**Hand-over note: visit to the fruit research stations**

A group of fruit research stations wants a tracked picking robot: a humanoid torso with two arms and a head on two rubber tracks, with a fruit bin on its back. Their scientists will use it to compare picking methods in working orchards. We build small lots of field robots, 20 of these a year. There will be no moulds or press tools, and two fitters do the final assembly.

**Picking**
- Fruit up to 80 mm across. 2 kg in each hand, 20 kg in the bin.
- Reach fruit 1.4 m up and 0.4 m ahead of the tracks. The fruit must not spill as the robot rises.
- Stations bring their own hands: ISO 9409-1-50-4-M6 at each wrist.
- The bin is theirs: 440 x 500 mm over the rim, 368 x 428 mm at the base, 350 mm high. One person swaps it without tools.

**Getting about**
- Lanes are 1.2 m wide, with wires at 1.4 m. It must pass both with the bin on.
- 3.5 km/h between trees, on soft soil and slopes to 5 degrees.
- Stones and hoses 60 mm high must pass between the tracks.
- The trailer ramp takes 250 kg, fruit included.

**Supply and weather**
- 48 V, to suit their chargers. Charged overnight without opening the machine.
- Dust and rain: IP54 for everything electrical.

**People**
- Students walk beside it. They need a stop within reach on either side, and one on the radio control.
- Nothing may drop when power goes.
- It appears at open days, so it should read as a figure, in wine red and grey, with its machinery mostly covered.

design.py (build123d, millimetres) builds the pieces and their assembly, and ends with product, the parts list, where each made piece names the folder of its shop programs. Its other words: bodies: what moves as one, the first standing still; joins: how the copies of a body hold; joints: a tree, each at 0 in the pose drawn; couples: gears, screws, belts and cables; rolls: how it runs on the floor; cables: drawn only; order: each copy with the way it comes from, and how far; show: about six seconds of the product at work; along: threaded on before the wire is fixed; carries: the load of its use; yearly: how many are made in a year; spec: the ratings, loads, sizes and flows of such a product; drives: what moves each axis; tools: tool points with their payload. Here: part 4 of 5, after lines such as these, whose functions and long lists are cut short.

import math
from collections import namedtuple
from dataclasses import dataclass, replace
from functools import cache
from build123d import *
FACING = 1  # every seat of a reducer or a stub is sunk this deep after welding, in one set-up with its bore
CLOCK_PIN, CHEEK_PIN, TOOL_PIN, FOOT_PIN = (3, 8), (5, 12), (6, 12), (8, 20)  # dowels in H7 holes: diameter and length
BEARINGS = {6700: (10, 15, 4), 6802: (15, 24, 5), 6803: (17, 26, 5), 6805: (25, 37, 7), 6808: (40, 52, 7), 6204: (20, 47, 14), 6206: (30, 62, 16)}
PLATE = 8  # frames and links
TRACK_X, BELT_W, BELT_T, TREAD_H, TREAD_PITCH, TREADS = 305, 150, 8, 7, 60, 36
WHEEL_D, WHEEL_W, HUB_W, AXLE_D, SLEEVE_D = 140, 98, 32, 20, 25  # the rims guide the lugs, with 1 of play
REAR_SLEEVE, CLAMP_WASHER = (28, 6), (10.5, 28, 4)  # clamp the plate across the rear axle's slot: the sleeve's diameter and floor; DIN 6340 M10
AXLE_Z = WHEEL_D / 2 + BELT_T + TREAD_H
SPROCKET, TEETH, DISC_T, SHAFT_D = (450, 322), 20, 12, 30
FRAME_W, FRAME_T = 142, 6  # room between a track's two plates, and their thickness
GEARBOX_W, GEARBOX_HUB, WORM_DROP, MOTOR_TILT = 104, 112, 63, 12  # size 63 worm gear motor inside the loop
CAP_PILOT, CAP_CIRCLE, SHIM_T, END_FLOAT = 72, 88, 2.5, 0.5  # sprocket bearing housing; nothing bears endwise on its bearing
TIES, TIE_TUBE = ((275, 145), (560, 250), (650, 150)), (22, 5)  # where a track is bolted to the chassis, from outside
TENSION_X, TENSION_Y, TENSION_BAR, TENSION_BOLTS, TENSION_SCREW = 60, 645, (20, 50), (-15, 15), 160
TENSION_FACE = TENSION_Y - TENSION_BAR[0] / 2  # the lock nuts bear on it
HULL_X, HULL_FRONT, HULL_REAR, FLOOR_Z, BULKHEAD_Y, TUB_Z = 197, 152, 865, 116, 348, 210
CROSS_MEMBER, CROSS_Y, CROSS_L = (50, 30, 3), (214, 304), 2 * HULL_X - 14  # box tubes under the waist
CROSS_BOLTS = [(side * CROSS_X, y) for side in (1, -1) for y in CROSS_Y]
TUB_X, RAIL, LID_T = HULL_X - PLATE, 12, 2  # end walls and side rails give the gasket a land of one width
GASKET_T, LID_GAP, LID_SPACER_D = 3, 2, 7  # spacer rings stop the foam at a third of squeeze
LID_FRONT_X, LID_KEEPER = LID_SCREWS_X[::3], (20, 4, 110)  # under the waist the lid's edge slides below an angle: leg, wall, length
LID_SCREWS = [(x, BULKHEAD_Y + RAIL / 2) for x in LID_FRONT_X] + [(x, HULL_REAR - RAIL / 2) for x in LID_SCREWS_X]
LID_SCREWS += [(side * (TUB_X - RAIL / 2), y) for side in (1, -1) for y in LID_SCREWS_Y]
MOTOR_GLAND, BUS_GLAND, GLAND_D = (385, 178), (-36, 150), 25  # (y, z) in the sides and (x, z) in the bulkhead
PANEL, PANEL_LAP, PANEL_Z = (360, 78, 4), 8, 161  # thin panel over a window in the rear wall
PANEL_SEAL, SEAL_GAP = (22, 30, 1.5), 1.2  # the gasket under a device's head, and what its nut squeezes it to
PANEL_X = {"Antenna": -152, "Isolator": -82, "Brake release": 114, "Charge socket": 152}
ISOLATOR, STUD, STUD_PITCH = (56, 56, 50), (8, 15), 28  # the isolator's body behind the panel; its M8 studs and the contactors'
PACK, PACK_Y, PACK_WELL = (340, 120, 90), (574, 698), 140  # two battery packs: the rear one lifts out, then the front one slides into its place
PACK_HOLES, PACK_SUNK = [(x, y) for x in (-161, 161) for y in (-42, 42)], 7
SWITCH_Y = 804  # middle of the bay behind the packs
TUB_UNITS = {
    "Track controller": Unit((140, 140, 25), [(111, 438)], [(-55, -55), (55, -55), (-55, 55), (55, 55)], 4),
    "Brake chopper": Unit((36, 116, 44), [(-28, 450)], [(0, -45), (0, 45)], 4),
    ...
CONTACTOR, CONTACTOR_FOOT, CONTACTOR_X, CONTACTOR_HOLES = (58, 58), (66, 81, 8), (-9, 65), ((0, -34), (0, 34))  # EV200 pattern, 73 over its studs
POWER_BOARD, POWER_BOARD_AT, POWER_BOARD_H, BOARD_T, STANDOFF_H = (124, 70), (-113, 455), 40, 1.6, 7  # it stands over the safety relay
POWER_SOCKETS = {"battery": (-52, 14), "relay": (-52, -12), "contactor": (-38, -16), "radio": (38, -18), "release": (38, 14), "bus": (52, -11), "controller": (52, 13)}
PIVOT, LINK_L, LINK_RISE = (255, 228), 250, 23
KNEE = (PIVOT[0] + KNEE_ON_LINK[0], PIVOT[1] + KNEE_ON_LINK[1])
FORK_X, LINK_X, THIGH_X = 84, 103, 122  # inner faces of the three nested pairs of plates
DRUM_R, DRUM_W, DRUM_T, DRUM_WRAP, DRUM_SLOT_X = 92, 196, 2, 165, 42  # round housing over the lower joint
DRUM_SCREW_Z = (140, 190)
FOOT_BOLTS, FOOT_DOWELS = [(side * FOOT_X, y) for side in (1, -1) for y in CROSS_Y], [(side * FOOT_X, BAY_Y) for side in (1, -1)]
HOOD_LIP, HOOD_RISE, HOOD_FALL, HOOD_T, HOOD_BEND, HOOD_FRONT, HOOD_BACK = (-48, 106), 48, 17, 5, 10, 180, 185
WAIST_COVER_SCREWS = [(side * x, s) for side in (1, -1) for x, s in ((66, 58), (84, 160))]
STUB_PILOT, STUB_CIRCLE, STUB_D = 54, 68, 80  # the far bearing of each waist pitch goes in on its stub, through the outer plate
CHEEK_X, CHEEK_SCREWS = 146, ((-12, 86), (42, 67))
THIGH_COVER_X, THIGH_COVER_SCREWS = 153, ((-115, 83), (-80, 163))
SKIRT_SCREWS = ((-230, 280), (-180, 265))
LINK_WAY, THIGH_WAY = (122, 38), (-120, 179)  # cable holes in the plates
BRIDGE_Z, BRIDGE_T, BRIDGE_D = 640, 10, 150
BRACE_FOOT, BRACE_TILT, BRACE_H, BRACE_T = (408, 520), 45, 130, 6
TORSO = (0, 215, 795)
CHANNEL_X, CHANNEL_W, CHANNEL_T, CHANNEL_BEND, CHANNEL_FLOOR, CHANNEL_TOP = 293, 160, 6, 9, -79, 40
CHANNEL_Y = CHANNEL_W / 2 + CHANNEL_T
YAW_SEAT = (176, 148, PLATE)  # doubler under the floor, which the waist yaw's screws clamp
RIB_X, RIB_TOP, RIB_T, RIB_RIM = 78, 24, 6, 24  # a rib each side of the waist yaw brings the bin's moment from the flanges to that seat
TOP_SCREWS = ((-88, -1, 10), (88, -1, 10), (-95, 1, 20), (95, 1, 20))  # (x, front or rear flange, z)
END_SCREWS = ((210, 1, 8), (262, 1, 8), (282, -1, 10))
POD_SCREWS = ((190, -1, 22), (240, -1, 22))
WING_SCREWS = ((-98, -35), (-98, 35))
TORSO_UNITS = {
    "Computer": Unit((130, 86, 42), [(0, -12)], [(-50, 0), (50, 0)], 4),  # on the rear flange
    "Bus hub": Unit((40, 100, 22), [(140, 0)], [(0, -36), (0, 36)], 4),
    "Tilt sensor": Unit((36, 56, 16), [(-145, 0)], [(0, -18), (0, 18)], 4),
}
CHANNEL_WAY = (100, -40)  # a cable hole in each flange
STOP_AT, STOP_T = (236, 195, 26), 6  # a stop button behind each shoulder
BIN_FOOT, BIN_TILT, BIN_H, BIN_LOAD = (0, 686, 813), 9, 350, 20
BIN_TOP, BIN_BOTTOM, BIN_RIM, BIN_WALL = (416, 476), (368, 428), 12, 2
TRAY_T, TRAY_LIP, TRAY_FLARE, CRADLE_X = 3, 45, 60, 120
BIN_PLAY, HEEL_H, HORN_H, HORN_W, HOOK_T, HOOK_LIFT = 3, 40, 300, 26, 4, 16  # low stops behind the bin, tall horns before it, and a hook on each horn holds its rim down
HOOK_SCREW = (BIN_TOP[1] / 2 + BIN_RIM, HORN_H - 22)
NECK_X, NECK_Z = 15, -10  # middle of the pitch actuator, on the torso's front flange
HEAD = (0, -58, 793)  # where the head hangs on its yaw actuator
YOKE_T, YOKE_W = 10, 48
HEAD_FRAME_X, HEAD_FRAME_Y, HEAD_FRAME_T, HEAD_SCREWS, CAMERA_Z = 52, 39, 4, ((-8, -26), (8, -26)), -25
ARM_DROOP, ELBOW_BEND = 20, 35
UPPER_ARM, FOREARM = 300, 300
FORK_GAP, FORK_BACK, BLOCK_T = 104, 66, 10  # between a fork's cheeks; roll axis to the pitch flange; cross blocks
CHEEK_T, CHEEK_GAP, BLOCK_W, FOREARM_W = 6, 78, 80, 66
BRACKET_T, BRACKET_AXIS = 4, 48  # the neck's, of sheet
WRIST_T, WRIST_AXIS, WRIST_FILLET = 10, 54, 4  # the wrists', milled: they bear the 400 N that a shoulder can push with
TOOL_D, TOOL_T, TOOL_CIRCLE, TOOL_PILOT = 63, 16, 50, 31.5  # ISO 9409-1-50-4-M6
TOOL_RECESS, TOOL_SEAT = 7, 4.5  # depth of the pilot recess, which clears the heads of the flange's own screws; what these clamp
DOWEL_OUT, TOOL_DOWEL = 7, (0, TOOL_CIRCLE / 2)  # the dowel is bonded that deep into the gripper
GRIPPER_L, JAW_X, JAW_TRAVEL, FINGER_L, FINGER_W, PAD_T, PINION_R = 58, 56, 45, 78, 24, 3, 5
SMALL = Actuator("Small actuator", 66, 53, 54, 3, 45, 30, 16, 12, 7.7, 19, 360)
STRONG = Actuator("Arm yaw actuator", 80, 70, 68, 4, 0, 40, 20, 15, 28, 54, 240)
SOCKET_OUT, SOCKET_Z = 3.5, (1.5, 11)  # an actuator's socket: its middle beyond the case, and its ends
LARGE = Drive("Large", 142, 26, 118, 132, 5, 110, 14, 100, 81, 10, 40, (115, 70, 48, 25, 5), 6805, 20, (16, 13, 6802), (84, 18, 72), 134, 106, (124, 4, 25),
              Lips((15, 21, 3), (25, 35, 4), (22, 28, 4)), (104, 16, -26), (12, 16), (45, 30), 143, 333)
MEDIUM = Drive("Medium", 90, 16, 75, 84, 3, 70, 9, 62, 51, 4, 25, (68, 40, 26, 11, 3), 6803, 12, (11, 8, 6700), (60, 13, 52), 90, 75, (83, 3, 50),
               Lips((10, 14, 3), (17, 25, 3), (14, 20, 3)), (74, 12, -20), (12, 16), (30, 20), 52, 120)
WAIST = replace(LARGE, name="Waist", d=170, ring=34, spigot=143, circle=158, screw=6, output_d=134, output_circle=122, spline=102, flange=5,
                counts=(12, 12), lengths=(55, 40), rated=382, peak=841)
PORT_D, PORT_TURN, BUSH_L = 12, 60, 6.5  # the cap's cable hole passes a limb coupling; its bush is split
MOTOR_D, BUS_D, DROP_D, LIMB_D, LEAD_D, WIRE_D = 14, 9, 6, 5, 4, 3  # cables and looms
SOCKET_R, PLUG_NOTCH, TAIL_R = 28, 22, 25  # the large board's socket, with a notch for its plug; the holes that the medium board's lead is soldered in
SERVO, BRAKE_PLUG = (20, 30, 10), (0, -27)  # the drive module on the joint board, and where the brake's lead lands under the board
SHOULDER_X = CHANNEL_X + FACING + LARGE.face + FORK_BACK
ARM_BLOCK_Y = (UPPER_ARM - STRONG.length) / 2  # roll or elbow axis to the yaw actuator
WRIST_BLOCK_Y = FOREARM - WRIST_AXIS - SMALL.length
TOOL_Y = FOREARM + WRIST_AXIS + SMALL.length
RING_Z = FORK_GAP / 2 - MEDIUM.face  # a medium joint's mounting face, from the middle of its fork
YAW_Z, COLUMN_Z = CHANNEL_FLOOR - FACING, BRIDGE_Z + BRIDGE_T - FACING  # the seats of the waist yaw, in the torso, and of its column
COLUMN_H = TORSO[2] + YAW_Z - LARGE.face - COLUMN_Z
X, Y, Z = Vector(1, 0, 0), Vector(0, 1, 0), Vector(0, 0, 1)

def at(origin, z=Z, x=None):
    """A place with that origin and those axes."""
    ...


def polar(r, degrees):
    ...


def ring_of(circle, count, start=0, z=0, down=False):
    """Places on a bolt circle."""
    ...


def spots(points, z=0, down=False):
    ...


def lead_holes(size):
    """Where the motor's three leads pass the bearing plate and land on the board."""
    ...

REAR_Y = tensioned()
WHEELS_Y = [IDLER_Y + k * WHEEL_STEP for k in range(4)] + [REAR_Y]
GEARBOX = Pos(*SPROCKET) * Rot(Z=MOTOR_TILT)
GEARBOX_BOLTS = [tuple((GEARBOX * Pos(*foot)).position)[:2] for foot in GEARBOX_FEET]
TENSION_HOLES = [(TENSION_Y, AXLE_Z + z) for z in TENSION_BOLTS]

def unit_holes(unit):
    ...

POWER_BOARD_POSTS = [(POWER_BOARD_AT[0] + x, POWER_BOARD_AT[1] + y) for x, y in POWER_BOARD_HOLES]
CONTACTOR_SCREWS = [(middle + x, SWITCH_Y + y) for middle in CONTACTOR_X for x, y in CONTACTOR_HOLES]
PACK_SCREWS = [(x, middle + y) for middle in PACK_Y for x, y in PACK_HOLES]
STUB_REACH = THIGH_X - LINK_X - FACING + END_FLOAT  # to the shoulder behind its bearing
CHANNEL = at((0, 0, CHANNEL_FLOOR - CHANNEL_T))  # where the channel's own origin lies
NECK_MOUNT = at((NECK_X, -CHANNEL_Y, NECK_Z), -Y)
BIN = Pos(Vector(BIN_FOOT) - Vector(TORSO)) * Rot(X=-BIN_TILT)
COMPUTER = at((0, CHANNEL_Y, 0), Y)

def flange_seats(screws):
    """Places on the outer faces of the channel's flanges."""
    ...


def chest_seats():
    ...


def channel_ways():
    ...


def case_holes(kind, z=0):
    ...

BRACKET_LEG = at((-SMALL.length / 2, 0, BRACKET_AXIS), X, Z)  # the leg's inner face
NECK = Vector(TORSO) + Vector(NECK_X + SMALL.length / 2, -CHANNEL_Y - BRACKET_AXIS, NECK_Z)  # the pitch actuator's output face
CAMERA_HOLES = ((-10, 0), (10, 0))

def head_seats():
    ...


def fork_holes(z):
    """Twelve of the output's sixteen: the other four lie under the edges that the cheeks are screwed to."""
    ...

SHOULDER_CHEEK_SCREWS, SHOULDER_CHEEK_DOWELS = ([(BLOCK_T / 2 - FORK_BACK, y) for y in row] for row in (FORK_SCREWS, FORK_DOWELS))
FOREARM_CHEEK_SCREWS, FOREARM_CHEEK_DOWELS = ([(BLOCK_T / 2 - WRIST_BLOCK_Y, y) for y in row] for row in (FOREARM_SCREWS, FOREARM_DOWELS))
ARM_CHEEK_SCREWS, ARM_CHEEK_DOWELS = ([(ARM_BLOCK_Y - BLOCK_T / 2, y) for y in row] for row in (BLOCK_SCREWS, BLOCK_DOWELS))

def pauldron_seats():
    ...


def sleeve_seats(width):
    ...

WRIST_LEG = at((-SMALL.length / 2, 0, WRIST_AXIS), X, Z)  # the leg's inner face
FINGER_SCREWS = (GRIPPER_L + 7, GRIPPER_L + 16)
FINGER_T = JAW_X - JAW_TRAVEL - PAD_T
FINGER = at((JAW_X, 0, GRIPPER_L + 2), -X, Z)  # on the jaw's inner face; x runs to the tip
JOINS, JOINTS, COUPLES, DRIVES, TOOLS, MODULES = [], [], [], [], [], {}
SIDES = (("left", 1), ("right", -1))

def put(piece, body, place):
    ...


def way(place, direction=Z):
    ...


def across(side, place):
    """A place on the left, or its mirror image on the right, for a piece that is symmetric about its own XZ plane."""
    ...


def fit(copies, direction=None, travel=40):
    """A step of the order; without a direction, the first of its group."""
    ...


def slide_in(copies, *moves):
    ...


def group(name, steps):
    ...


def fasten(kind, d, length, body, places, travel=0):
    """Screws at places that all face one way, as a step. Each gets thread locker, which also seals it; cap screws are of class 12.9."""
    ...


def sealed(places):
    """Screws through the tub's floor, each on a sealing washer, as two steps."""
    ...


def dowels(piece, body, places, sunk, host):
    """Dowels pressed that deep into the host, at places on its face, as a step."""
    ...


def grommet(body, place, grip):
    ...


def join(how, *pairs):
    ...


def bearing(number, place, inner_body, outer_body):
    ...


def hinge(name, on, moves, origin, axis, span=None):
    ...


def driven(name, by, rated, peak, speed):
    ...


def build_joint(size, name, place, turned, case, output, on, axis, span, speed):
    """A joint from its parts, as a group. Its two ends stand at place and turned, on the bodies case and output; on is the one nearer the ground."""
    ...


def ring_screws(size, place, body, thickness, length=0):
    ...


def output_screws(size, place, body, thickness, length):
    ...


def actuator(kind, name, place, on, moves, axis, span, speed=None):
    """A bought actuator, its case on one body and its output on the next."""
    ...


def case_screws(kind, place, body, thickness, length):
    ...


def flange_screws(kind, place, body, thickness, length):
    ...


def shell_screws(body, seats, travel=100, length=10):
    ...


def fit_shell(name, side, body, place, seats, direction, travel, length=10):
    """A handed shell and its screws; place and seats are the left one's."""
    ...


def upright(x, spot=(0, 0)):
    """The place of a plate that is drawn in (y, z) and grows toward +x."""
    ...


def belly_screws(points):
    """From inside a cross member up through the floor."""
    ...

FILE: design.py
def build_chassis():
    floor = put("Floor", "chassis", Pos(Z=FLOOR_Z - PLATE))
    sides = [put("Chassis side", "chassis", upright(x)) for x in (TUB_X, -HULL_X)]
    bulkhead, rear = (put(piece, "chassis", at((0, y, 0), -Y)) for piece, y in (("Bulkhead", BULKHEAD_Y + RAIL), ("Rear wall", HULL_REAR)))
    rails = [put("Lid rail", "chassis", at((side * (TUB_X - RAIL / 2), BULKHEAD_Y + RAIL, TUB_Z - RAIL / 2), Y)) for side in (1, -1)]
    members = [put("Cross member", "chassis", at((0, y, FLOOR_Z - PLATE - CROSS_MEMBER[1] / 2), X, Y)) for y in CROSS_Y]
    bosses = [[put("Track spacer", "chassis", at((side * HULL_X, *spot), X * side)) for spot in TIES] for side in (1, -1)]
    panel = put("Panel", "chassis", at((0, HULL_REAR + PANEL[2], 0), -Y))
    keeper = put("Lid keeper", "chassis", at((0, BULKHEAD_Y - LID_KEEPER[1], TUB_Z + LID_GAP + LID_T + LID_KEEPER[1]), -X, Y))
    join("weld", *((floor, piece) for piece in (*sides, bulkhead, rear, *members)), *((side, wall) for side in sides for wall in (bulkhead, rear)), *zip(sides, rails),
         *((side, boss) for side, row in zip(sides, bosses) for boss in row), (rear, panel), (bulkhead, keeper))  # TIG
    return [fit(floor), fit(members, -Z), fit([bulkhead, rear], Z, 110), fit(sides, Z, 120), fit(rails, Z, 30), fit(bosses[0], X), fit(bosses[1], -X), fit(panel, Y), fit(keeper, -Y),
            fit([put("Lock nut", "chassis", place) for place in spots(CROSS_BOLTS, FLOOR_Z)], Z, 10), belly_screws(CROSS_BOLTS),
            dowels("Foot dowel", "chassis", spots(FOOT_DOWELS, FLOOR_Z), PLATE, floor)]


def build_track(label, side):
    """A track unit is built on its inner plate, closed, given its belt and bolted to the chassis."""
    out, inside, outside = X * side, TRACK_X - FRAME_W / 2, TRACK_X + FRAME_W / 2
    middle = lambda spot=(0, 0): upright(side * TRACK_X, spot)
    facing = lambda x, spot, sense: across(side, at((x, *spot), X * sense, Y))
    bolts = lambda d, length, points, sense: fasten("Bolt", d, length, "chassis", [facing(TRACK_X + sense * (FRAME_W / 2 + FRAME_T), p, sense) for p in points])
    plates = [put("Track plate", "chassis", upright(side * x - FRAME_T / 2)) for x in (inside - FRAME_T / 2, outside + FRAME_T / 2)]
    belt = put("Track", "chassis", middle())
    drive, steps, wheels = f"{label} track", [], []
    shaft, key, hub = (put(piece, drive, middle(SPROCKET)) for piece in ("Sprocket shaft", "Key", "Worm wheel"))
    motor = put("Gear motor", "chassis", middle() * GEARBOX)
    discs = [put("Sprocket", drive, middle(SPROCKET) * Pos(Z=z)) for z in (GEARBOX_HUB / 2, -GEARBOX_HUB / 2 - DISC_T)]
    steps.append(group(f"{label} drive", [fit(shaft), fit(key, Y, 10), fit([motor, hub], X, 160), fit(discs[0], X, 40), fit(discs[1], -X, 40)]))
    hinge(drive, "chassis", drive, (side * TRACK_X, *SPROCKET), X)
    driven(drive, [motor, hub], 80, 200, 720)
    for k, y in enumerate(WHEELS_Y):
        name, place = f"{label} wheel {k + 1}", middle((y, AXLE_Z))
        wheel, axle = put("Wheel", name, place), put("Rear axle" if y == REAR_Y else "Axle", "chassis", place)
        rings = [bearing(6204, place * Pos(Z=z), "chassis", name) for z in (HUB_W / 2 - BEARINGS[6204][2], -HUB_W / 2)]
        join("press", *((inner, axle) for inner, _ in rings), *((outer, wheel) for _, outer in rings))
        sleeves = [fit(put("Rear sleeve" if y == REAR_Y else "Axle sleeve", "chassis", place * at((0, 0, sense * HUB_W / 2), Z * sense)), X * sense, 55) for sense in (1, -1)]
        hinge(name, "chassis", name, place.position, X)
        COUPLES.append({"follows": name, "drive": drive, "between": [wheel, discs[k % 2]], "belt": belt})
        steps.append(group(name, [fit(wheel), fit(axle, X, 130), fit(rings[0], X, 70), fit(rings[1], -X, 70), *sleeves]))
        wheels.append(f"@{name}")
    bar = put("Tension bar", "chassis", middle((TENSION_Y, AXLE_Z)))
    pushing = lambda y: [at((side * TRACK_X + x, y, AXLE_Z), -Y) for x in (TENSION_X, -TENSION_X)]
    steps.append(group(f"{label} tensioner", [
        fit(bar), fit([put("Lock nut", "chassis", place) for place in pushing(TENSION_FACE)], -Y, 10),
        fasten("Bolt", 8, TENSION_SCREW, "chassis", pushing(REAR_Y - REAR_SLEEVE[0] / 2 - TENSION_SCREW))]))
    axles, ends = [(y, AXLE_Z) for y in WHEELS_Y[:-1]], {}
    for sense in (-1, 1):
        place, clamp = facing(TRACK_X + sense * FRAME_W / 2, SPROCKET, sense), facing(TRACK_X + sense * (FRAME_W / 2 + FRAME_T), (REAR_Y, AXLE_Z), sense)
        housing, rings = put("Bearing housing", "chassis", place), bearing(6206, place, drive, "chassis")
        join("press", (rings[0], shaft))
        join("glue", (rings[1], housing))
        ends[sense] = [
            fit(put("Shim", drive, facing(TRACK_X + sense * (GEARBOX_HUB / 2 + DISC_T), SPROCKET, sense)), out * sense, 30),
            fit(rings, out * sense, 30), fit(housing, out * sense, 30),
            fasten("Screw", 6, 12, "chassis", [place * hole for hole in ring_of(CAP_CIRCLE, 4, 45, FRAME_T + 6)]),
            fit(put("Clamp washer", "chassis", clamp), out * sense, 10), fasten("Bolt", 10, 35, "chassis", [clamp * Pos(Z=CLAMP_WASHER[2])]),
            bolts(10, 25, axles, sense), bolts(8, 20, TENSION_HOLES, sense), bolts(8, 40, GEARBOX_BOLTS, sense)]
    posts = [[put("Gearbox post", "chassis", facing(x, spot, 1)) for spot in GEARBOX_BOLTS] for x in (inside, TRACK_X + GEARBOX_W / 2)]
    steps.append(group(f"{label} track unit", [
        fit(plates[0]), fit(posts[0], out, 20), fit(f"@{label} drive", out, 170), fit(posts[1], out, 20), fit(wheels, out, 150), fit(f"@{label} tensioner", -Z, 110),
        fit([put("Tie bar", "chassis", middle(spot)) for spot in TIES], out, 150), *ends[-1], fit(plates[1], out, 30), *ends[1],
        {"put": [belt], "in_place": "wound"}]))  # an endless band: with the rear idler forward, its lugs pass over the outer plate and the wheels
    return steps + [fit(f"@{label} track unit", out, 60), bolts(10, 180, TIES, 1)]


def fit_unit(name, unit, body, plate, thickness, travel=130):
    """A boxed unit on the plate whose face is that place, screwed from behind it."""
    holes = [plate * hole for hole in spots(unit_holes(unit), -thickness, down=True)]
    screws = sealed(holes) if name in TUB_UNITS else [fasten("Button screw", unit.thread, 12, body, holes)]
    boxes, x = [put(name, body, plate * Pos(*spot)) for spot in unit.at], unit.at[0][0]
    if name in TUB_UNITS and abs(x) + unit.size[0] / 2 > TUB_X - RAIL:  # it is tucked under a lid rail
        return [slide_in(boxes, Z * 35, X * math.copysign(RAIL / 2, -x), Z * travel), *screws]
    return [fit(boxes, way(plate), travel), *screws]


def fit_device(name, body, place, thickness):
    """A 22 mm device in the panel whose face is that place, with its seal and its nut."""
    device, seal = put(name, body, place), put("Panel seal", body, place)
    return [group(f"{device} with seal", [fit(device), {"put": [seal], "in_place": "opened"}]),  # stretched over the nose
            fit(f"@{device} with seal", way(place), 45), fit(put("Panel nut", body, place * at((0, 0, -thickness), -Z)), -way(place), 38)]


def build_electrics():
    steps = [fit(put("Gland", "chassis", at((side * HULL_X, *MOTOR_GLAND), X * side)), X * side, 12) for side in (1, -1)]
    steps.append(fit(put("Bus gland", "chassis", at((BUS_GLAND[0], BULKHEAD_Y, BUS_GLAND[1]), -Y)), -Y, 12))
    steps += fit_device("Isolator", "chassis", at((PANEL_X["Isolator"], HULL_REAR, PANEL_Z), -Y), PANEL[2])
    for name, unit in TUB_UNITS.items():
        steps += fit_unit(name, unit, "chassis", Pos(Z=FLOOR_Z), PLATE)
    for name in ("Antenna", "Brake release", "Charge socket"):
        steps += fit_device(name, "chassis", at((PANEL_X[name], HULL_REAR + PANEL[2], PANEL_Z), Y), PANEL[2])
    return steps + [
        fit([put("Contactor", "chassis", Pos(x, SWITCH_Y, FLOOR_Z)) for x in CONTACTOR_X], Z, 130),
        fasten("Screw", 5, 16, "chassis", spots(CONTACTOR_SCREWS, FLOOR_Z + CONTACTOR_FOOT[2])),
        fit([put("Long standoff", "chassis", place) for place in spots(POWER_BOARD_POSTS, FLOOR_Z)], Z, 10),
        fit(put("Power board", "chassis", Pos(*POWER_BOARD_AT, FLOOR_Z + POWER_BOARD_H)), Z, 100),
        fasten("Screw", 3, 6, "chassis", spots(POWER_BOARD_POSTS, FLOOR_Z + POWER_BOARD_H + BOARD_T))]


def close_tub():
    """Packs and lid go in last, and come out again, with the robot crouched and without power."""
    front, rear = (put("Battery", "chassis", Pos(0, y, FLOOR_Z)) for y in PACK_Y)
    sliding = (Y * LID_KEEPER[0], Z * 10, Y * (HULL_REAR - BULKHEAD_Y))
    return [
        slide_in(front, Y * (PACK_Y[1] - PACK_Y[0]), Z * 110, Y * 300), slide_in(rear, Z * 110, Y * 300),
        slide_in(fasten("Screw", 6, 90, "chassis", spots(PACK_SCREWS, FLOOR_Z + PACK[2] - PACK_SUNK))["put"], Z * 105, Y * 400),
        slide_in(put("Lid gasket", "chassis", Pos(Z=TUB_Z)), *sliding),
        fit([put("Lid spacer", "chassis", place) for place in spots(LID_SCREWS, TUB_Z)], Z, 10),
        slide_in(put("Lid", "chassis", Pos(Z=TUB_Z + LID_GAP)), *sliding),
        fasten("Button screw", 4, 10, "chassis", spots(LID_SCREWS, TUB_Z + LID_GAP + LID_T))]


def far_bearing(spot, x, holder, inner_body, outer_body):
    """The second bearing of a waist pitch is pressed on its stub, and enters the plate at -x through the next plate."""
    place = at((FACING - x - WAIST.face - PLATE, *spot), -X, Y)
    stub, rings = put("Pivot stub", outer_body, place), bearing(6808, place * at((0, 0, -STUB_REACH), -Z), outer_body, inner_body)
    join("glue", (rings[1], holder))
    join("press", (rings[0], stub))
    return [group(f"{outer_body} stub", [fit(stub), fit(rings, X, 10)]), fit(f"@{outer_body} stub", -X, 35),
            fasten("Screw", 5, 12, outer_body, [place * hole for hole in ring_of(STUB_CIRCLE, 4, 45, 5)])]


def build_waist():
    """With fruit in the bin the two pitches move together, so that the torso stays upright."""
    lower, upper = upright(FORK_X + FACING, PIVOT), upright(LINK_X + FACING, KNEE)
    foot = put("Waist foot", "chassis", Pos(Z=FLOOR_Z))
    forks = [put("Drive fork", "chassis", upright(FORK_X, PIVOT)), put("Bearing fork", "chassis", upright(-FORK_X - PLATE, PIVOT))]
    slope = Pos(0, PIVOT[0] + HOOD_LIP[0], PIVOT[1] + HOOD_LIP[1]) * Rot(X=HOOD_RISE)
    link = [put("Link drive plate", "link", upright(LINK_X, PIVOT)), put("Link bearing plate", "link", upright(-LINK_X - PLATE, PIVOT))]
    hood = put("Link hood", "link", slope * Rot(Y=180))
    thigh = [put("Thigh drive plate", "thigh", upright(THIGH_X, KNEE)), put("Thigh stub plate", "thigh", upright(-THIGH_X - PLATE, KNEE))]
    bridge, brace = put("Bridge", "thigh", Pos(0, TORSO[1], BRIDGE_Z)), put("Brace", "thigh", Pos(0, *BRACE_FOOT) * Rot(X=90 + BRACE_TILT))
    join("weld", *((fork, foot) for fork in forks), *((plate, hood) for plate in link), *((plate, cross) for plate in thigh for cross in (bridge, brace)))  # TIG
    lower_stub = far_bearing(PIVOT, FORK_X, forks[1], "chassis", "link")
    upper_stub = far_bearing(KNEE, LINK_X, link[1], "link", "thigh")
    drum = at((0, PIVOT[0] - DRUM_R - DRUM_T, FLOOR_Z + 5), Y, -X)
    return [
        build_joint(WAIST, "lower waist", lower * Rot(Z=-120), lower, "chassis", "link", "chassis", X, [-5, 60], 30)[1],
        build_joint(WAIST, "upper waist", upper * Rot(Z=150), upper, "link", "thigh", "link", -X, [-10, 80], 30)[1],
        group("link", [
            fit(link), fit(hood, way(slope), 60), slide_in("@upper waist", X * -26, Z * -190), ring_screws(WAIST, upper, "link", PLATE - FACING),
            grommet("link", upright(LINK_X, PIVOT) * Pos(*LINK_WAY), PLATE)]),
        group("thigh", [fit(thigh), fit(brace, Y, 160), fit(bridge, Z, 20), grommet("thigh", upright(THIGH_X, KNEE) * Pos(*THIGH_WAY), PLATE)]),
        group("knee", [fit("@link"), slide_in("@thigh", X * 4.5, Z * 330), output_screws(WAIST, upper, "thigh", PLATE - FACING, 25), *upper_stub]),
        group("waist", [
            fit(foot), fit(forks, Z), slide_in("@lower waist", X * -26, Z * 200), ring_screws(WAIST, lower, "chassis", PLATE - FACING),
            fit(put("Drum", "chassis", drum), Z, 230),
            fasten("Button screw", 4, 10, "chassis", [at((side * (FORK_X + PLATE / 2), drum.position.Y, z), -Y) for side in (1, -1) for z in DRUM_SCREW_Z]),
            slide_in("@knee", X * 4.5, Z * 250), output_screws(WAIST, lower, "link", PLATE - FACING, 25), *lower_stub,
            fit(put("Waist cover", "link", slope), way(slope), 30), shell_screws("link", [slope * seat for seat in spots(WAIST_COVER_SCREWS)], length=8),
            *waist_shells()]),
        fit("@waist", Z, 330), belly_screws(FOOT_BOLTS)]


def waist_shells():
    steps = []
    for _, side in SIDES:
        steps += fit_shell("cheek", side, "link", Pos(0, *PIVOT), [at((LINK_X + PLATE, *spot), X) for spot in CHEEK_SCREWS], X, 42)
        steps += fit_shell("thigh cover", side, "thigh", Pos(0, *KNEE), [at((THIGH_X + PLATE, *spot), X) for spot in THIGH_COVER_SCREWS], X, 36)
        steps += fit_shell("skirt", side, "thigh", Pos(0, *KNEE), [at((THIGH_X + PLATE, *spot), X) for spot in SKIRT_SCREWS], X, 30)
    return steps


TORSO_PLACE = Pos(*TORSO)
ARM = Pos(SHOULDER_X, *TORSO[1:]) * Rot(X=-ARM_DROOP)
ELBOW = ARM * Pos(Y=UPPER_ARM)
FORE = ELBOW * Rot(Z=ELBOW_BEND)


def pitch_place(side):
    return across(side, TORSO_PLACE * at((CHANNEL_X + FACING, 0, 0), X, Z))


def pitch_output(side):
    return across(side, ARM * at((-FORK_BACK - LARGE.face, 0, 0), X, Y))


def build_torso():
    here, yaw = TORSO_PLACE, TORSO_PLACE * at((0, 0, YAW_Z), -Z)
    channel, tray = put("Channel", "torso", here * CHANNEL), put("Tray", "torso", here * BIN * Pos(Z=-TRAY_T))
    plates = [put(f"{label.title()} shoulder plate", "torso", upright(side * (CHANNEL_X + PLATE / 2) - PLATE / 2, TORSO[1:])) for label, side in SIDES]
    doubler, ribs = put("Yaw seat", "torso", here * CHANNEL * Pos(Z=-YAW_SEAT[2])), [put("Channel rib", "torso", upright(x, TORSO[1:])) for x in (RIB_X, -RIB_X - RIB_T)]
    arms = [put("Cradle arm", "torso", upright(x, TORSO[1:])) for x in (CRADLE_X, -CRADLE_X - PLATE)]
    stops = [across(side, here * Pos(*STOP_AT)) for _, side in SIDES]
    brackets = [put("Stop bracket", "torso", place * Pos(Z=-STOP_T)) for place in stops]
    join("weld", *((channel, piece) for piece in (doubler, *ribs, *plates, *arms)), *((tray, arm) for arm in arms), *zip(arms, brackets))  # TIG
    groups, frame = [], [fit(channel), fit(doubler, -Z), fit(ribs, Z, 130), fit(plates[0], X), fit(plates[1], -X), fit(arms, Y), fit(tray, way(BIN)), fit(brackets, Z)]
    frame += [step for place in stops for step in fit_device("Stop button", "torso", place, STOP_T)]
    frame += fit_unit("Computer", TORSO_UNITS["Computer"], "torso", here * COMPUTER, CHANNEL_T, 60)
    frame += [grommet("torso", here * seat * Pos(Z=-CHANNEL_T), CHANNEL_T) for seat in channel_ways()]
    for label, side in SIDES:
        pod = put(f"{label.title()} pod", "torso", here)
        seats = [here * at((side * x, -CHANNEL_Y, z), Y) for x, _, z in POD_SCREWS]
        inserts = [put("Insert", "torso", seat) for seat in seats]
        join("press", *((insert, pod) for insert in inserts))  # knurled and melted in
        groups += [group(f"{label} pod", [fit(pod), fit(inserts, Y, 10)]),
                   build_joint(LARGE, f"{label} shoulder pitch", pitch_place(side), pitch_output(side), "torso", f"{label} shoulder", "torso", X, [-70, 270], 110)[1]]
        frame += [fit(f"@{label} pod", -Y), fasten("Button screw", 4, 12, "torso", [seat * Pos(Z=CHANNEL_T) for seat in seats]),
                  slide_in(f"@{label} shoulder pitch", X * -side * 60, Z * 170), ring_screws(LARGE, pitch_place(side), "torso", PLATE - FACING)]
    for name in ("Bus hub", "Tilt sensor"):
        frame += fit_unit(name, TORSO_UNITS[name], "torso", here * Pos(Z=CHANNEL_FLOOR), CHANNEL_T)
    groups.append(build_joint(LARGE, "waist yaw", yaw * Rot(Z=-PORT_TURN), yaw, "torso", "thigh", "thigh", Z, [-180, 180], 30)[1])
    next(joint for joint in JOINTS if joint["name"] == "waist yaw")["after"] = {"neck pitch": -15}  # the chin is lifted over the hip skirts
    frame += [fit("@waist yaw", Z, 160), ring_screws(LARGE, yaw, "torso", CHANNEL_T - FACING + YAW_SEAT[2], 50)]
    for _, side in SIDES:
        frame += fit_shell("chest", side, "torso", here, chest_seats(), -Z, 130, 8)
    return groups + [
        group("torso", frame), fit(put("Column", "thigh", Pos(0, TORSO[1], COLUMN_Z)), Z), fit("@torso", Z, 80),
        output_screws(LARGE, yaw, "thigh", COLUMN_H + BRIDGE_T - FACING, 70)]


def torso_shells():
    here, steps = TORSO_PLACE, []
    for _, side in SIDES:
        steps += fit_shell("end cover", side, "torso", here, flange_seats(END_SCREWS[:2]), Z, 150, 8)
        steps.append(shell_screws("torso", [across(side, here * seat) for seat in flange_seats(END_SCREWS[2:])], 200, 8))
        steps += fit_shell("wing", side, "torso", here, [at((CHANNEL_X + PLATE, *spot), X) for spot in WING_SCREWS], X, 30)
    return steps + [fit(put("Top cover", "torso", here), Z, 170),
                    *(shell_screws("torso", [here * seat for seat in flange_seats(TOP_SCREWS[k:k + 2])], travel, 8) for k, travel in ((0, 280), (2, 110)))]


def build_head():
    mount, head = TORSO_PLACE * NECK_MOUNT, Pos(*HEAD)
    pitch, yaw, camera = mount * BRACKET_LEG, head * at((0, 0, SMALL.length), -Z), head * at((0, -HEAD_FRAME_Y, CAMERA_Z), -Y)
    return [
        fit(put("Bracket", "torso", mount), -Y), fasten("Screw", 3, 10, "torso", [mount * hole for hole in case_holes(SMALL, BRACKET_T)]),
        fit(actuator(SMALL, "neck pitch", pitch * Rot(Z=-90), "torso", "neck", X, [-30, 30], 60), X, 70), case_screws(SMALL, pitch, "torso", BRACKET_T, 10),
        group("neck", [
            fit(put("Neck yoke", "neck", head)), fit(actuator(SMALL, "neck yaw", yaw * Rot(Z=180), "neck", "head", Z, [-45, 45], 60), -Z, 70), case_screws(SMALL, yaw, "neck", YOKE_T / 2, 12),
            fit(put("Head frame", "head", head * Rot(X=180)), -Z), flange_screws(SMALL, yaw, "head", HEAD_FRAME_T, 10),
            fit(put("Camera", "head", camera), -Y), fasten("Screw", 3, 8, "head", [camera * hole for hole in spots(CAMERA_HOLES, -HEAD_FRAME_T, down=True)]),
            fit(put("Head", "head", head), -Y, 130), *(shell_screws("head", [head * seat], length=8) for seat in head_seats())]),
        slide_in("@neck", X * 5, Y * -160), flange_screws(SMALL, pitch, "neck", YOKE_T, 16)]


def build_arm(label, side):
    shoulder, upper, lower, forearm, wrist, palm, hand = (f"{label} {link}" for link in ("shoulder", "upper arm", "lower arm", "forearm", "wrist", "palm", "hand"))
    on = lambda frame, origin, z, x: across(side, frame * at(origin, z, x))
    toward = lambda frame, direction: way(across(side, frame * at((0, 0, 0), direction)))
    about = lambda frame, direction: toward(frame, direction) * side
    up, along, out = toward(ARM, Z), toward(ARM, Y), X * side

    def pinned(body, cheeks, holes, block):
        """The dowels in a block's two edges, for the cheeks at those places."""
        return [dowels("Cheek dowel", body, [cheek * hole for hole in spots(holes)], CHEEK_PIN[1] / 2, block) for cheek in cheeks]

    def knuckle(name, frame, tail, turn, case, output, parent, axis, span, block):
        """A medium joint between its ring cheek and its collar cheek, on the block that their tails and its lead point to."""
        place, turned = on(frame, (0, 0, RING_Z), Z, tail) * Rot(Z=-PORT_TURN), on(frame * Rot(Z=turn), (0, 0, RING_Z), Z, X)
        cheeks = [on(frame, (0, 0, sense * CHEEK_GAP / 2), Z * sense, tail) for sense in (1, -1)]
        cap, joint = build_joint(MEDIUM, name, place, turned, case, output, parent, axis, span, 110)
        screws = [fasten("Screw", 5, 16, case, [cheek * hole for hole in spots(ARM_CHEEK_SCREWS, CHEEK_T)]) for cheek in cheeks]
        return turned, cap, joint, [
            *pinned(case, cheeks, ARM_CHEEK_DOWELS, block), fit(put("Ring cheek", case, cheeks[0]), up), screws[0], fit(f"@{name}", -up, 40),
            ring_screws(MEDIUM, place, case, CHEEK_T), fit(put("Collar cheek", case, cheeks[1]), -up), screws[1]]

    def fork(kind, frame, tail, body, case, cap, holes, pins, block):
        """The two cheeks of a fork: the block's dowels, the step of the driven cheek, its screws into the block, and the steps of the other."""
        places = [on(frame, (0, 0, sense * FORK_GAP / 2), Z * sense, -tail) for sense in (1, -1)]
        near, far = put(f"{kind} drive cheek", body, places[0]), put(f"{kind} bearing cheek", body, places[1])
        rings = bearing(6803, places[1], case, body)
        join("press", (rings[0], cap))
        join("glue", (rings[1], far))
        screws = [fasten("Screw", 5, 16, body, [place * hole for hole in spots(holes, PLATE)]) for place in places]
        return pinned(body, places, pins, block), fit(near, up), screws[0], [fit(rings, -up, 12), fit(far, -up, 12), screws[1]]

    yaw = on(ARM, (0, ARM_BLOCK_Y, 0), Y, X)
    upper_block, lower_block = on(ARM, (0, ARM_BLOCK_Y, 0), -Y, X), on(ARM, (0, UPPER_ARM - ARM_BLOCK_Y, 0), Y, X)
    wrist_block, twist = on(FORE, (0, WRIST_BLOCK_Y, 0), -Y, X), on(FORE, (0, WRIST_BLOCK_Y, 0), Y, X)
    base, blocks = put("Fork base", shoulder, on(ARM, (-FORK_BACK, 0, 0), X, Y)), [put("Arm block", lower, lower_block), put("Arm block", upper, upper_block), put("Wrist block", forearm, wrist_block)]
    # The shoulder shell, which rides on the upper arm, reaches the torso just past the end of the roll.
    roll, roll_cap, roll_joint, roll_steps = knuckle(f"{label} shoulder roll", ARM, Y, 0, upper, shoulder, shoulder, about(ARM, -Z), [-5, 60], blocks[1])
    elbow, elbow_cap, elbow_joint, elbow_steps = knuckle(f"{label} elbow", ELBOW, -Y, ELBOW_BEND + 90, lower, forearm, lower, about(ARM, Z), [-ELBOW_BEND, 100 - ELBOW_BEND], blocks[0])
    shoulder_pins, near_shoulder, shoulder_screws, far_shoulder = fork("Shoulder", ARM, -X, shoulder, upper, roll_cap, SHOULDER_CHEEK_SCREWS, SHOULDER_CHEEK_DOWELS, base)
    forearm_pins, near_forearm, forearm_screws, far_forearm = fork("Forearm", FORE, Y, forearm, lower, elbow_cap, FOREARM_CHEEK_SCREWS, FOREARM_CHEEK_DOWELS, blocks[2])
    first, second = on(FORE, (0, FOREARM - WRIST_AXIS, 0), Y, Z), on(FORE, (0, FOREARM + WRIST_AXIS, 0), -Y, -Z)
    bend, spin, tool = first * WRIST_LEG, on(FORE, (0, FOREARM + WRIST_AXIS, 0), Y, X), on(FORE, (0, TOOL_Y, 0), Y, X) * Rot(Z=45)
    grip, ahead = tool * Pos(Z=TOOL_T) * Rot(Z=90), toward(FORE, Y)
    closing, per_degree, jaws, fingers = f"{label} grip", math.radians(PINION_R), [], []
    gripper, pinion = put("Gripper", hand, grip), put("Gripper pinion", closing, grip)
    flange, dowel = put("Tool flange", hand, tool), put("Dowel", hand, tool * Pos(*TOOL_DOWEL, TOOL_T + DOWEL_OUT - TOOL_PIN[1]))
    join("glue", (dowel, gripper))  # of tolerance h8, so that it slips out of the flange with the gripper
    hinge(closing, hand, closing, grip.position, way(grip), [0, math.floor(JAW_TRAVEL / per_degree)])
    for turn, name in ((0, f"{label} first jaw"), (180, f"{label} second jaw")):
        place = grip * Rot(Z=turn)
        jaws.append(put("Jaw", name, place))
        finger, pad = put("Finger", name, place * FINGER), put("Finger pad", name, place * FINGER * Pos(Z=FINGER_T))
        join("glue", (finger, pad))
        JOINTS.append({"name": name, "type": "slide", "on": hand, "moves": name, "at": tuple(place.position), "axis": tuple(way(place, -X)), "range": [0, JAW_TRAVEL]})
        COUPLES.append({"follows": name, "drive": closing, "ratio": per_degree, "between": [jaws[-1], pinion], "unit": True})
        fingers += [fit(finger, ahead, 30), fasten("Screw", 3, 16, name, [place * at((JAW_X + 10, 0, z), X) for z in FINGER_SCREWS]), fit(pad, way(place, -X), 5)]
    driven(closing, [gripper, pinion], 0.5, 0.8, 720)
    TOOLS.append({"on": gripper, "at": tuple((grip * Pos(Z=GRIPPER_L + FINGER_L - 20)).position), "payload_kg": 2})
    return [
        roll_joint, elbow_joint,
        group(f"{label} hand", [
            fit(actuator(SMALL, f"{label} wrist roll", spin, palm, hand, about(FORE, Y), [-150, 150])), fit(put("Wrist bracket", palm, second), -ahead),
            case_screws(SMALL, spin, palm, WRIST_T, 16), fit(flange, ahead), flange_screws(SMALL, spin, hand, TOOL_SEAT, 12),
            group(f"{label} gripper", [fit([gripper, pinion, *jaws]), fit(dowel, -ahead, 10)]), fit(f"@{label} gripper", ahead), fasten("Screw", 6, 16, hand, [grip * hole for hole in ring_of(TOOL_CIRCLE, 4, 45, 6)]), *fingers]),
        group(f"{label} wrist block", [
            fit(blocks[2]), *forearm_pins, fit(actuator(SMALL, f"{label} wrist yaw", twist, forearm, wrist, about(FORE, Y), [-150, 150]), ahead),
            case_screws(SMALL, twist, forearm, BLOCK_T, 16)]),
        group(f"{label} arm", [
            fit(actuator(STRONG, f"{label} arm yaw", yaw, upper, lower, about(ARM, Y), [-95, 95])),
            fit(blocks[0], along), flange_screws(STRONG, yaw, lower, BLOCK_T, 16), *elbow_steps,
            fit(put("Arm sleeve", lower, lower_block), -along, 140), *(shell_screws(lower, [lower_block * seat]) for seat in sleeve_seats(BLOCK_W)),
            fit(blocks[1], -along), case_screws(STRONG, yaw, upper, BLOCK_T, 16), *roll_steps,
            near_forearm, output_screws(MEDIUM, elbow, forearm, PLATE, 20), slide_in(f"@{label} wrist block", up * -7, ahead * 40), forearm_screws, *far_forearm,
            fit(put("Forearm sleeve", forearm, wrist_block), ahead, 200), *(shell_screws(forearm, [wrist_block * seat]) for seat in sleeve_seats(FOREARM_W)),
            fit(put("Wrist bracket", wrist, first), ahead), flange_screws(SMALL, twist, wrist, WRIST_T, 16),
            fit(actuator(SMALL, f"{label} wrist pitch", bend * Rot(Z=90 * side), wrist, palm, about(FORE, Z), [-95, 95]), up), case_screws(SMALL, bend, wrist, WRIST_T, 16),
            fit(f"@{label} hand", up, 70), flange_screws(SMALL, bend, palm, WRIST_T, 16),
            near_shoulder, output_screws(MEDIUM, roll, shoulder, PLATE, 20)]),
        group(f"{label} fork base", [fit(base), *shoulder_pins]), fit(f"@{label} fork base", out),
        fasten("Screw", LARGE.screw, 25, shoulder, [pitch_output(side) * hole for hole in fork_holes(LARGE.face + BLOCK_T - 5.5)]),
        slide_in(f"@{label} arm", up * 7, out * 150), shoulder_screws, *far_shoulder,
        *fit_shell("pauldron", side, upper, ARM, pauldron_seats(), X, 140)]


def load_bin():
    place = TORSO_PLACE * BIN
    tub = put("Bin", "torso", place)
    handles = [put("Bin handle", "torso", place * at((0, side * (BIN_TOP[1] / 2 + BIN_RIM), BIN_H), Y * side, X * -side)) for side in (1, -1)]
    join("rests", (tub, "Tray-1"))
    TOOLS.append({"on": tub, "at": tuple((place * Pos(Z=BIN_H / 2)).position), "payload_kg": BIN_LOAD})
    steps, front = [slide_in([tub, *handles], way(place) * (HEEL_H + 10), way(place, Y) * 500)], place * Rot(Z=180)
    for _, side in SIDES:
        hook = put("Rim hook", "torso", front * upright(side * (CRADLE_X + PLATE + HOOK_T / 2) - HOOK_T / 2))
        knob = put("Star knob", "torso", front * at((side * (CRADLE_X + PLATE + HOOK_T), *HOOK_SCREW), X * side))
        steps += [slide_in(hook, way(front) * HOOK_LIFT, way(front, Y) * 60), fit(knob, way(front, X * side), 15)]
    return steps


ORDER = build_chassis() + build_electrics() + build_track("left", 1) + build_track("right", -1) + build_waist() + build_torso() + build_head() + torso_shells()
ORDER += build_arm("left", 1) + build_arm("right", -1) + close_tub() + load_bin()

# 48 V, in 16 mm2: two packs, each with its own fuse - ideal diodes, so that neither feeds the other - isolator - two contactors in series - fuses, all behind the packs.
#   Each pack's protection board has its own lead from the charge socket. A resistor across the first contactor fills the capacitors; then the track controller closes it.
#   100 A: track controller, 2 x 37 A rated, 2 x 80 A peak. Each gear motor has a hybrid cable: 3 x 6 mm2, brake and encoder.
#   40 A: brake chopper, which takes what all motors give back and holds the bus under 56 V - body bus in 2 x 6 mm2, through the waist's hollow axes to the hub.
#     Both waist pitches and both shoulder pitches at rated torque and full speed take 28 A together; the controller keeps the sum under 40 A.
#     The hub feeds each shoulder pitch (20 A, 2.5 mm2), each arm (15 A, 1.5 mm2) and the neck (5 A, 0.5 mm2).
#     No board passes the bus on: each joint and actuator hangs on a branch of its loom. A joint board has a fuse (large 20 A, medium 10 A), carries a servo drive,
#     switches its brake and reads both encoder rings. Peak torque takes 25 A in a waist motor, 20 A in a large and 11 A in a medium one, in three 1.5 mm2 leads.
#   7.5 A, ahead of the contactors: power board. Its converter gives 12 V, 5 A to safety relay, radio, joint boards, computer, tilt sensor and camera.
#     The contactor coils take 48 V through the safety relay's delayed contact, and close one after the other.
#     Its brake rail, 48 V, 3.5 A, passes a relay whose coil hangs on both contactors' auxiliary contacts, and feeds every brake; no motor can feed it.
# Stop: the two contacts of both buttons and the radio's stop channel feed the safety relay. Its instant output drops the HALT line to every drive, the track controller
#   and the computer, and all ramp down. Its delayed outputs drop the torque-off line and both contactors 0.5 s later, and all brakes close.
# Rescue: without the torque-off line or the bus, break contacts on each joint board short the motor's windings. The release key only arms the brake rail; the operator
#   steps clear, and feeds it by the radio's hold-to-run contact. The chosen joint sinks on its shorted windings, a loaded waist at about 2 degrees a second.
# CAN: computer - hub - bus - power board - track controller and radio receiver, whose antenna stands outside the tub.
# Looms are loose, fine-stranded ETFE cores in a braid, laid straight at the middle of each joint's range, so that they twist in the hollow axes without stretching.
#   A joint leaves the bench with its length of loom threaded and a keyed plug on each end; the couplings lie outside, and no cap is opened to fit or change a limb.
#   A roll or an elbow has its lead soldered in, with a coupling of its own outside the cap.
CABLES, BEND = [], 3.05


def run(body, place, *points):
    return [(body, (place * Pos(*point)).position) for point in points]


def cable(d, corners, finish="black rubber"):
    """A cable through corners (body, point), each rounded to BEND diameters."""
    ways = [(b[1] - a[1]).normalized() for a, b in zip(corners, corners[1:])]
    through = [(*corners[0], ways[0])]
    for (body, point), a, b in zip(corners[1:], ways, ways[1:]):
        half = math.radians(a.get_angle(b)) / 2
        reach, depth = BEND * d * math.tan(half), BEND * d * (1 / math.cos(half) - 1)
        arc = [(point - a * reach, a), (point + (b - a).normalized() * depth, (a + b).normalized()), (point + b * reach, b)] if half > 0.01 else [(point, a)]
        through += [(body, p, heading) for p, heading in arc if (p - through[-1][1]).length > 1]
    through.append((*corners[-1], ways[-1]))
    CABLES.append({"d": d, "finish": finish, "through": [[body, tuple(p), tuple(heading)] for body, p, heading in through]})


def loom(d, corners, *nodes):
    """A cable in lengths that meet at its couplings and splices: nodes (body, point), in their order along it."""
    length = corners[:1]
    for a, b in zip(corners, corners[1:]):
        for node in nodes:
            if (node[1] - a[1]).length > 1 and (node[1] - a[1]).length + (b[1] - node[1]).length < (b[1] - a[1]).length + 0.001:
                cable(d, length + [node])
                length = [node]
        length += [b] if (b[1] - length[-1][1]).length > 1 else []
    cable(d, length)


def halfway(a, b):
    return a[0], (a[1] + b[1]) / 2


def coupling(piece, a, b):
    """A plug pair halfway between two corners of a loom; it is closed once both limbs are on."""
    body, middle = halfway(a, b)
    ORDER.append({"put": [put(piece, body, at(middle, b[1] - a[1], (b[1] - a[1]).cross(Z)))], "in_place": "threaded"})
    return body, middle


def port(name, radius):
    """From a joint board straight out through the cap."""
    size, place, case, _ = MODULES[name]
    return run(case, place, *((*polar(r, PORT_TURN), size.port_z) for r in (TAIL_R if size is MEDIUM else SOCKET_R, radius)))


def hollow_way(name, d):
    """From behind a joint's cap through its cable tube."""
    size, place, case, output = MODULES[name]
    end = size.face - FORK_GAP - 6 if size is MEDIUM else size.levels.end - 2
    return run(case, place, (0, 0, end - BEND * d)) + run(output, place, (0, 0, -20))


def wire_tub():
    tub = lambda *points: run("chassis", Pos(), *points)
    controller, _, relay, radio, combiner, small_fuse, resistor, fuse, _ = (FLOOR_Z + unit.size[2] for unit in TUB_UNITS.values())
    board, panel, (front, rear), (gland_y, gland_z) = FLOOR_Z + POWER_BOARD_H + BOARD_T, HULL_REAR + PANEL[2] - 40, PACK_Y, MOTOR_GLAND
    socket = lambda name, z, pole=0: [(POWER_BOARD_AT[0] + POWER_SOCKETS[name][0], POWER_BOARD_AT[1] + POWER_SOCKETS[name][1] + pole, level) for level in (board, z)]
    antenna, isolator, release, charger = PANEL_X.values()
    lane, half, lug, blade = TUB_X - 8, STUD[0] / 2, FLOOR_Z + CONTACTOR[1] + 7, HULL_REAR - SEAL_GAP - ISOLATOR[2] - 7
    low, high = (PANEL_Z + side * STUD_PITCH / 2 for side in (-1, 1))
    poles = [x + side * STUD_PITCH / 2 for x in CONTACTOR_X for side in (-1, 1)]
    for d, corners in (
        (7, tub((-PACK_WELL, front, 190), (-lane, front, 190), (-lane, 810, 190), (-172, 810, combiner))),
        (7, tub((-PACK_WELL, rear, 178), (-lane, rear, 178), (-lane, 788, 178), (-172, 788, combiner))),
        (7, tub((-121, blade, 138), (isolator - half, blade, low))),
        (7, tub((isolator + half, blade, high), (poles[0] - half, SWITCH_Y, lug))),
        (7, tub((poles[1] + half, SWITCH_Y, lug), (poles[2] - half, SWITCH_Y, lug))),
        (7, tub((poles[3] + half, SWITCH_Y, lug), (127, 820, lug), (127, 820, fuse))),
        (7, tub((142, 820, 134), (151, 820, 134))),
        (7, tub((127, 780, fuse), (127, 780, 168), (lane, 780, 168), (lane, 490, 168), (174, 490, controller))),
        (5, tub((175, 766, 130), (175, 570, 130), (175, 530, 150), (175, 502, 150), (-10, 502, 150))),
        (3, tub((isolator - half, blade, high), (-104, 790, high), (-104, 790, small_fuse))),
        (3, tub((-104, 772, small_fuse), (-104, 772, 157), (-173.5, 772, 157), (-173.5, 520, 157), (-173.5, 495, 180), *socket("battery", 180, 2.5)[::-1])),
        (3, tub((-66, 788, resistor), (-66, 788, lug + 6), (poles[0], SWITCH_Y - half, lug + 6))),
        (3, tub((-66, 772, resistor), (-66, 772, lug + 6), (poles[1], SWITCH_Y - half, lug + 6))),
    ):
        cable(d, corners, "red rubber")
    for d, corners in (
        (7, tub((PACK_WELL, front, 178), (lane, front, 178), (lane, 470, 178), (174, 470, controller))),
        (7, tub((PACK_WELL, rear, 190), (lane, rear, 190), (lane, 450, 190), (174, 450, controller))),
        (5, tub((70, 494, controller), (66, 494, 157), (-10, 494, 154))),
        (3, tub(*socket("battery", 176, -2.5), (55, 486, 176), (55, 486, controller))),
        (4, tub((charger + 3, panel, PANEL_Z), (charger + 3, 812, PANEL_Z), (174, 790, 157), (174, 745, 157), (174, rear + 15, 168), (PACK_WELL, rear + 15, 168))),
        (4, tub((charger - 3, panel, PANEL_Z), (charger - 3, 812, PANEL_Z), (174, 775, 150), (174, 640, 150), (174, front + 15, 168), (PACK_WELL, front + 15, 168))),
        (3, tub((release, panel, PANEL_Z), (release, 816, PANEL_Z), (102, 766, 152), (-182.5, 766, 152), (-182.5, 545, 152), (-182.5, 505, 194), *socket("release", 194)[::-1])),
        (3, tub((antenna, panel, PANEL_Z), (antenna, 770, PANEL_Z + 2), (-186, 770, PANEL_Z + 2), (-186, 371, 130), (-30, 371, 126), (10, 369, 126), (15, 380, 126))),
        (4, tub((-25, 780, 148), (-40, 761.5, 148), (-178, 761.5, 148), (-178, 520, 148), (-178, 480, 187), *socket("contactor", 187)[::-1])),
        (3, tub((1, 386, 126), (-63, 386, 126))),
        (3, tub(*socket("radio", 180), (15, 420, 180), (15, 420, radio))),
        (4, tub(*socket("relay", 184), (-150, 404, 184), (-150, 404, relay))),
        (4, tub(*socket("controller", 184), (55, 468, 184), (55, 468, controller))),
        (4, tub(*socket("bus", 194), (BUS_GLAND[0], 370, 194), (BUS_GLAND[0], 370, BUS_GLAND[1]))),
    ):
        cable(d, corners)
    for side, end in ((1, 178), (-1, 60)):  # inside the tub the jacket is stripped, and the cores fan out
        cable(MOTOR_D, tub((end, *MOTOR_GLAND), (side * (TRACK_X - 30), *MOTOR_GLAND)))
        for k, (y, z) in enumerate(((0, -4.5), (-4.5, 0), (4.5, 0), (0, 4.5))):
            x = end - side * (16 + 9 * k)
            cable(LEAD_D, tub((end, gland_y + y, gland_z + z), (x, gland_y + y, gland_z + z), (x, gland_y + y, controller)))


def wire_waist():
    link, thigh, rise = Pos(0, *PIVOT), Pos(0, *KNEE), BRIDGE_Z - 60
    lower, upper, yaw = (hollow_way(name, BUS_D) for name in ("lower waist", "upper waist", "waist yaw"))
    (x, z), (_, chopper) = BUS_GLAND, TUB_UNITS["Brake chopper"].at[0]
    lower_lead, upper_lead, yaw_lead = port("lower waist", 90), port("upper waist", 70), port("waist yaw", 130)
    past = (THIGH_WAY[0] - 1.2, THIGH_WAY[1] + 1.8)  # the bend begins inside the grommet
    in_link = run("link", link, (135, 0, 0), (134, *LINK_WAY), (50, *LINK_WAY), (40, *LINK_WAY), (upper[0][1].X, *LINK_WAY))
    in_thigh = run("thigh", thigh, (145.3, 0, 0), (145.3, *past), (30, *past)) + run("thigh", Pos(), (0, TORSO[1], rise))
    crown, hub = yaw[0][1].Z - TORSO[2], CHANNEL_FLOOR + TORSO_UNITS["Bus hub"].size[2]
    trunk = run("chassis", Pos(), (x, chopper - TUB_UNITS["Brake chopper"].size[1] / 2, z), (x, lower_lead[1][1].Y, z), (lower[0][1].X, PIVOT[0], 160))
    splices = trunk[1], *run("link", link, (upper_lead[0][1].X, *LINK_WAY)), yaw_lead[1]
    loom(BUS_D, trunk + lower + in_link + upper + in_thigh + yaw[::-1] + run("torso", TORSO_PLACE, (130, 0, crown), (130, 0, hub)),
         *splices, coupling("Bus coupling", *in_link[2:4]), coupling("Bus coupling", *in_thigh[2:]))
    for lead, splice in zip((lower_lead, upper_lead, yaw_lead), splices):
        cable(DROP_D, [*(lead if lead is upper_lead else lead[:1]), splice])
    for size, place, case, _ in MODULES.values():
        z = size.levels
        for x, y in lead_holes(size):
            cable(WIRE_D, run(case, place, (x, y, z.plate + 2), (x, y, z.board)))
        cable(2, run(case, place, (*BRAKE_PLUG, z.back), (*BRAKE_PLUG, z.board)))


def wire_torso():
    torso = lambda *points: run("torso", TORSO_PLACE, *points)
    hub, sensor = (CHANNEL_FLOOR + TORSO_UNITS[name].size[2] for name in ("Bus hub", "Tilt sensor"))
    (x, z), axis, head, below = CHANNEL_WAY, -CHANNEL_Y - BRACKET_AXIS, Pos(*HEAD), NECK_Z - SMALL.d / 2 - SOCKET_OUT
    for label, side, corners in (("left", 1, [(150, -35, hub), (150, -35, -15)]), ("right", -1, [(140, 42, hub), (140, 42, 64), (-90, 42, 64)])):
        inlet = port(f"{label} shoulder pitch", 79)[::-1]
        cable(DROP_D, torso(*corners) + [("torso", inlet[0][1] - X * 42 * side)] + inlet)
        stop, slot, beside = side * STOP_AT[0], side * (CRADLE_X + PLATE / 2), x + 2.5 * side
        cable(WIRE_D, torso((stop, STOP_AT[1], STOP_AT[2] - 40), (stop, STOP_AT[1], -74), (slot, STOP_AT[1], -74), (slot, 112, -74), (beside, 112, z - 3), (beside, 66, z - 3),
                            (135 + 10 * side, 22, z + 8), (135 + 10 * side, 22, hub)))
    cable(WIRE_D, torso((136, -42, hub), (136, -42, 56), (-135, -42, 56), (-135, -20, sensor)))
    cable(LEAD_D, torso((125, 34, hub), (125, 34, z + 2), (x, 60, z + 2), (x, 107, z + 2), (x, 107, -10), (65, 107, -10)))
    pitch_lead = torso((-42, axis + 20, -40), (-32, axis, below), (NECK_X - SMALL.length / 2 + SOCKET_Z[0], axis, below))
    yaw_lead = run("neck", Pos(NECK), (11, 0, 0), (26, 0, 0), (26, -55, 34)) + run("neck", head, *((SMALL.d / 2 + SOCKET_OUT, y, 47) for y in (40, 5)))
    loom(LEAD_D, torso((125, -30, hub), (125, -30, z), (x, -60, z), (x, -104, z), (55, -104, -55), (-42, -104, -55), (-42, axis, NECK_Z))
         + run("neck", Pos(NECK), (24, 0, 0), (24, -20, -36)) + run("head", head, (0, 62, -44), (0, 30, -44), (0, 10, -68), (0, -HEAD_FRAME_Y - 11, -68), (0, -HEAD_FRAME_Y - 11, CAMERA_Z - 21)),
         pitch_lead[0], yaw_lead[0])
    cable(WIRE_D, pitch_lead)
    cable(WIRE_D, yaw_lead)
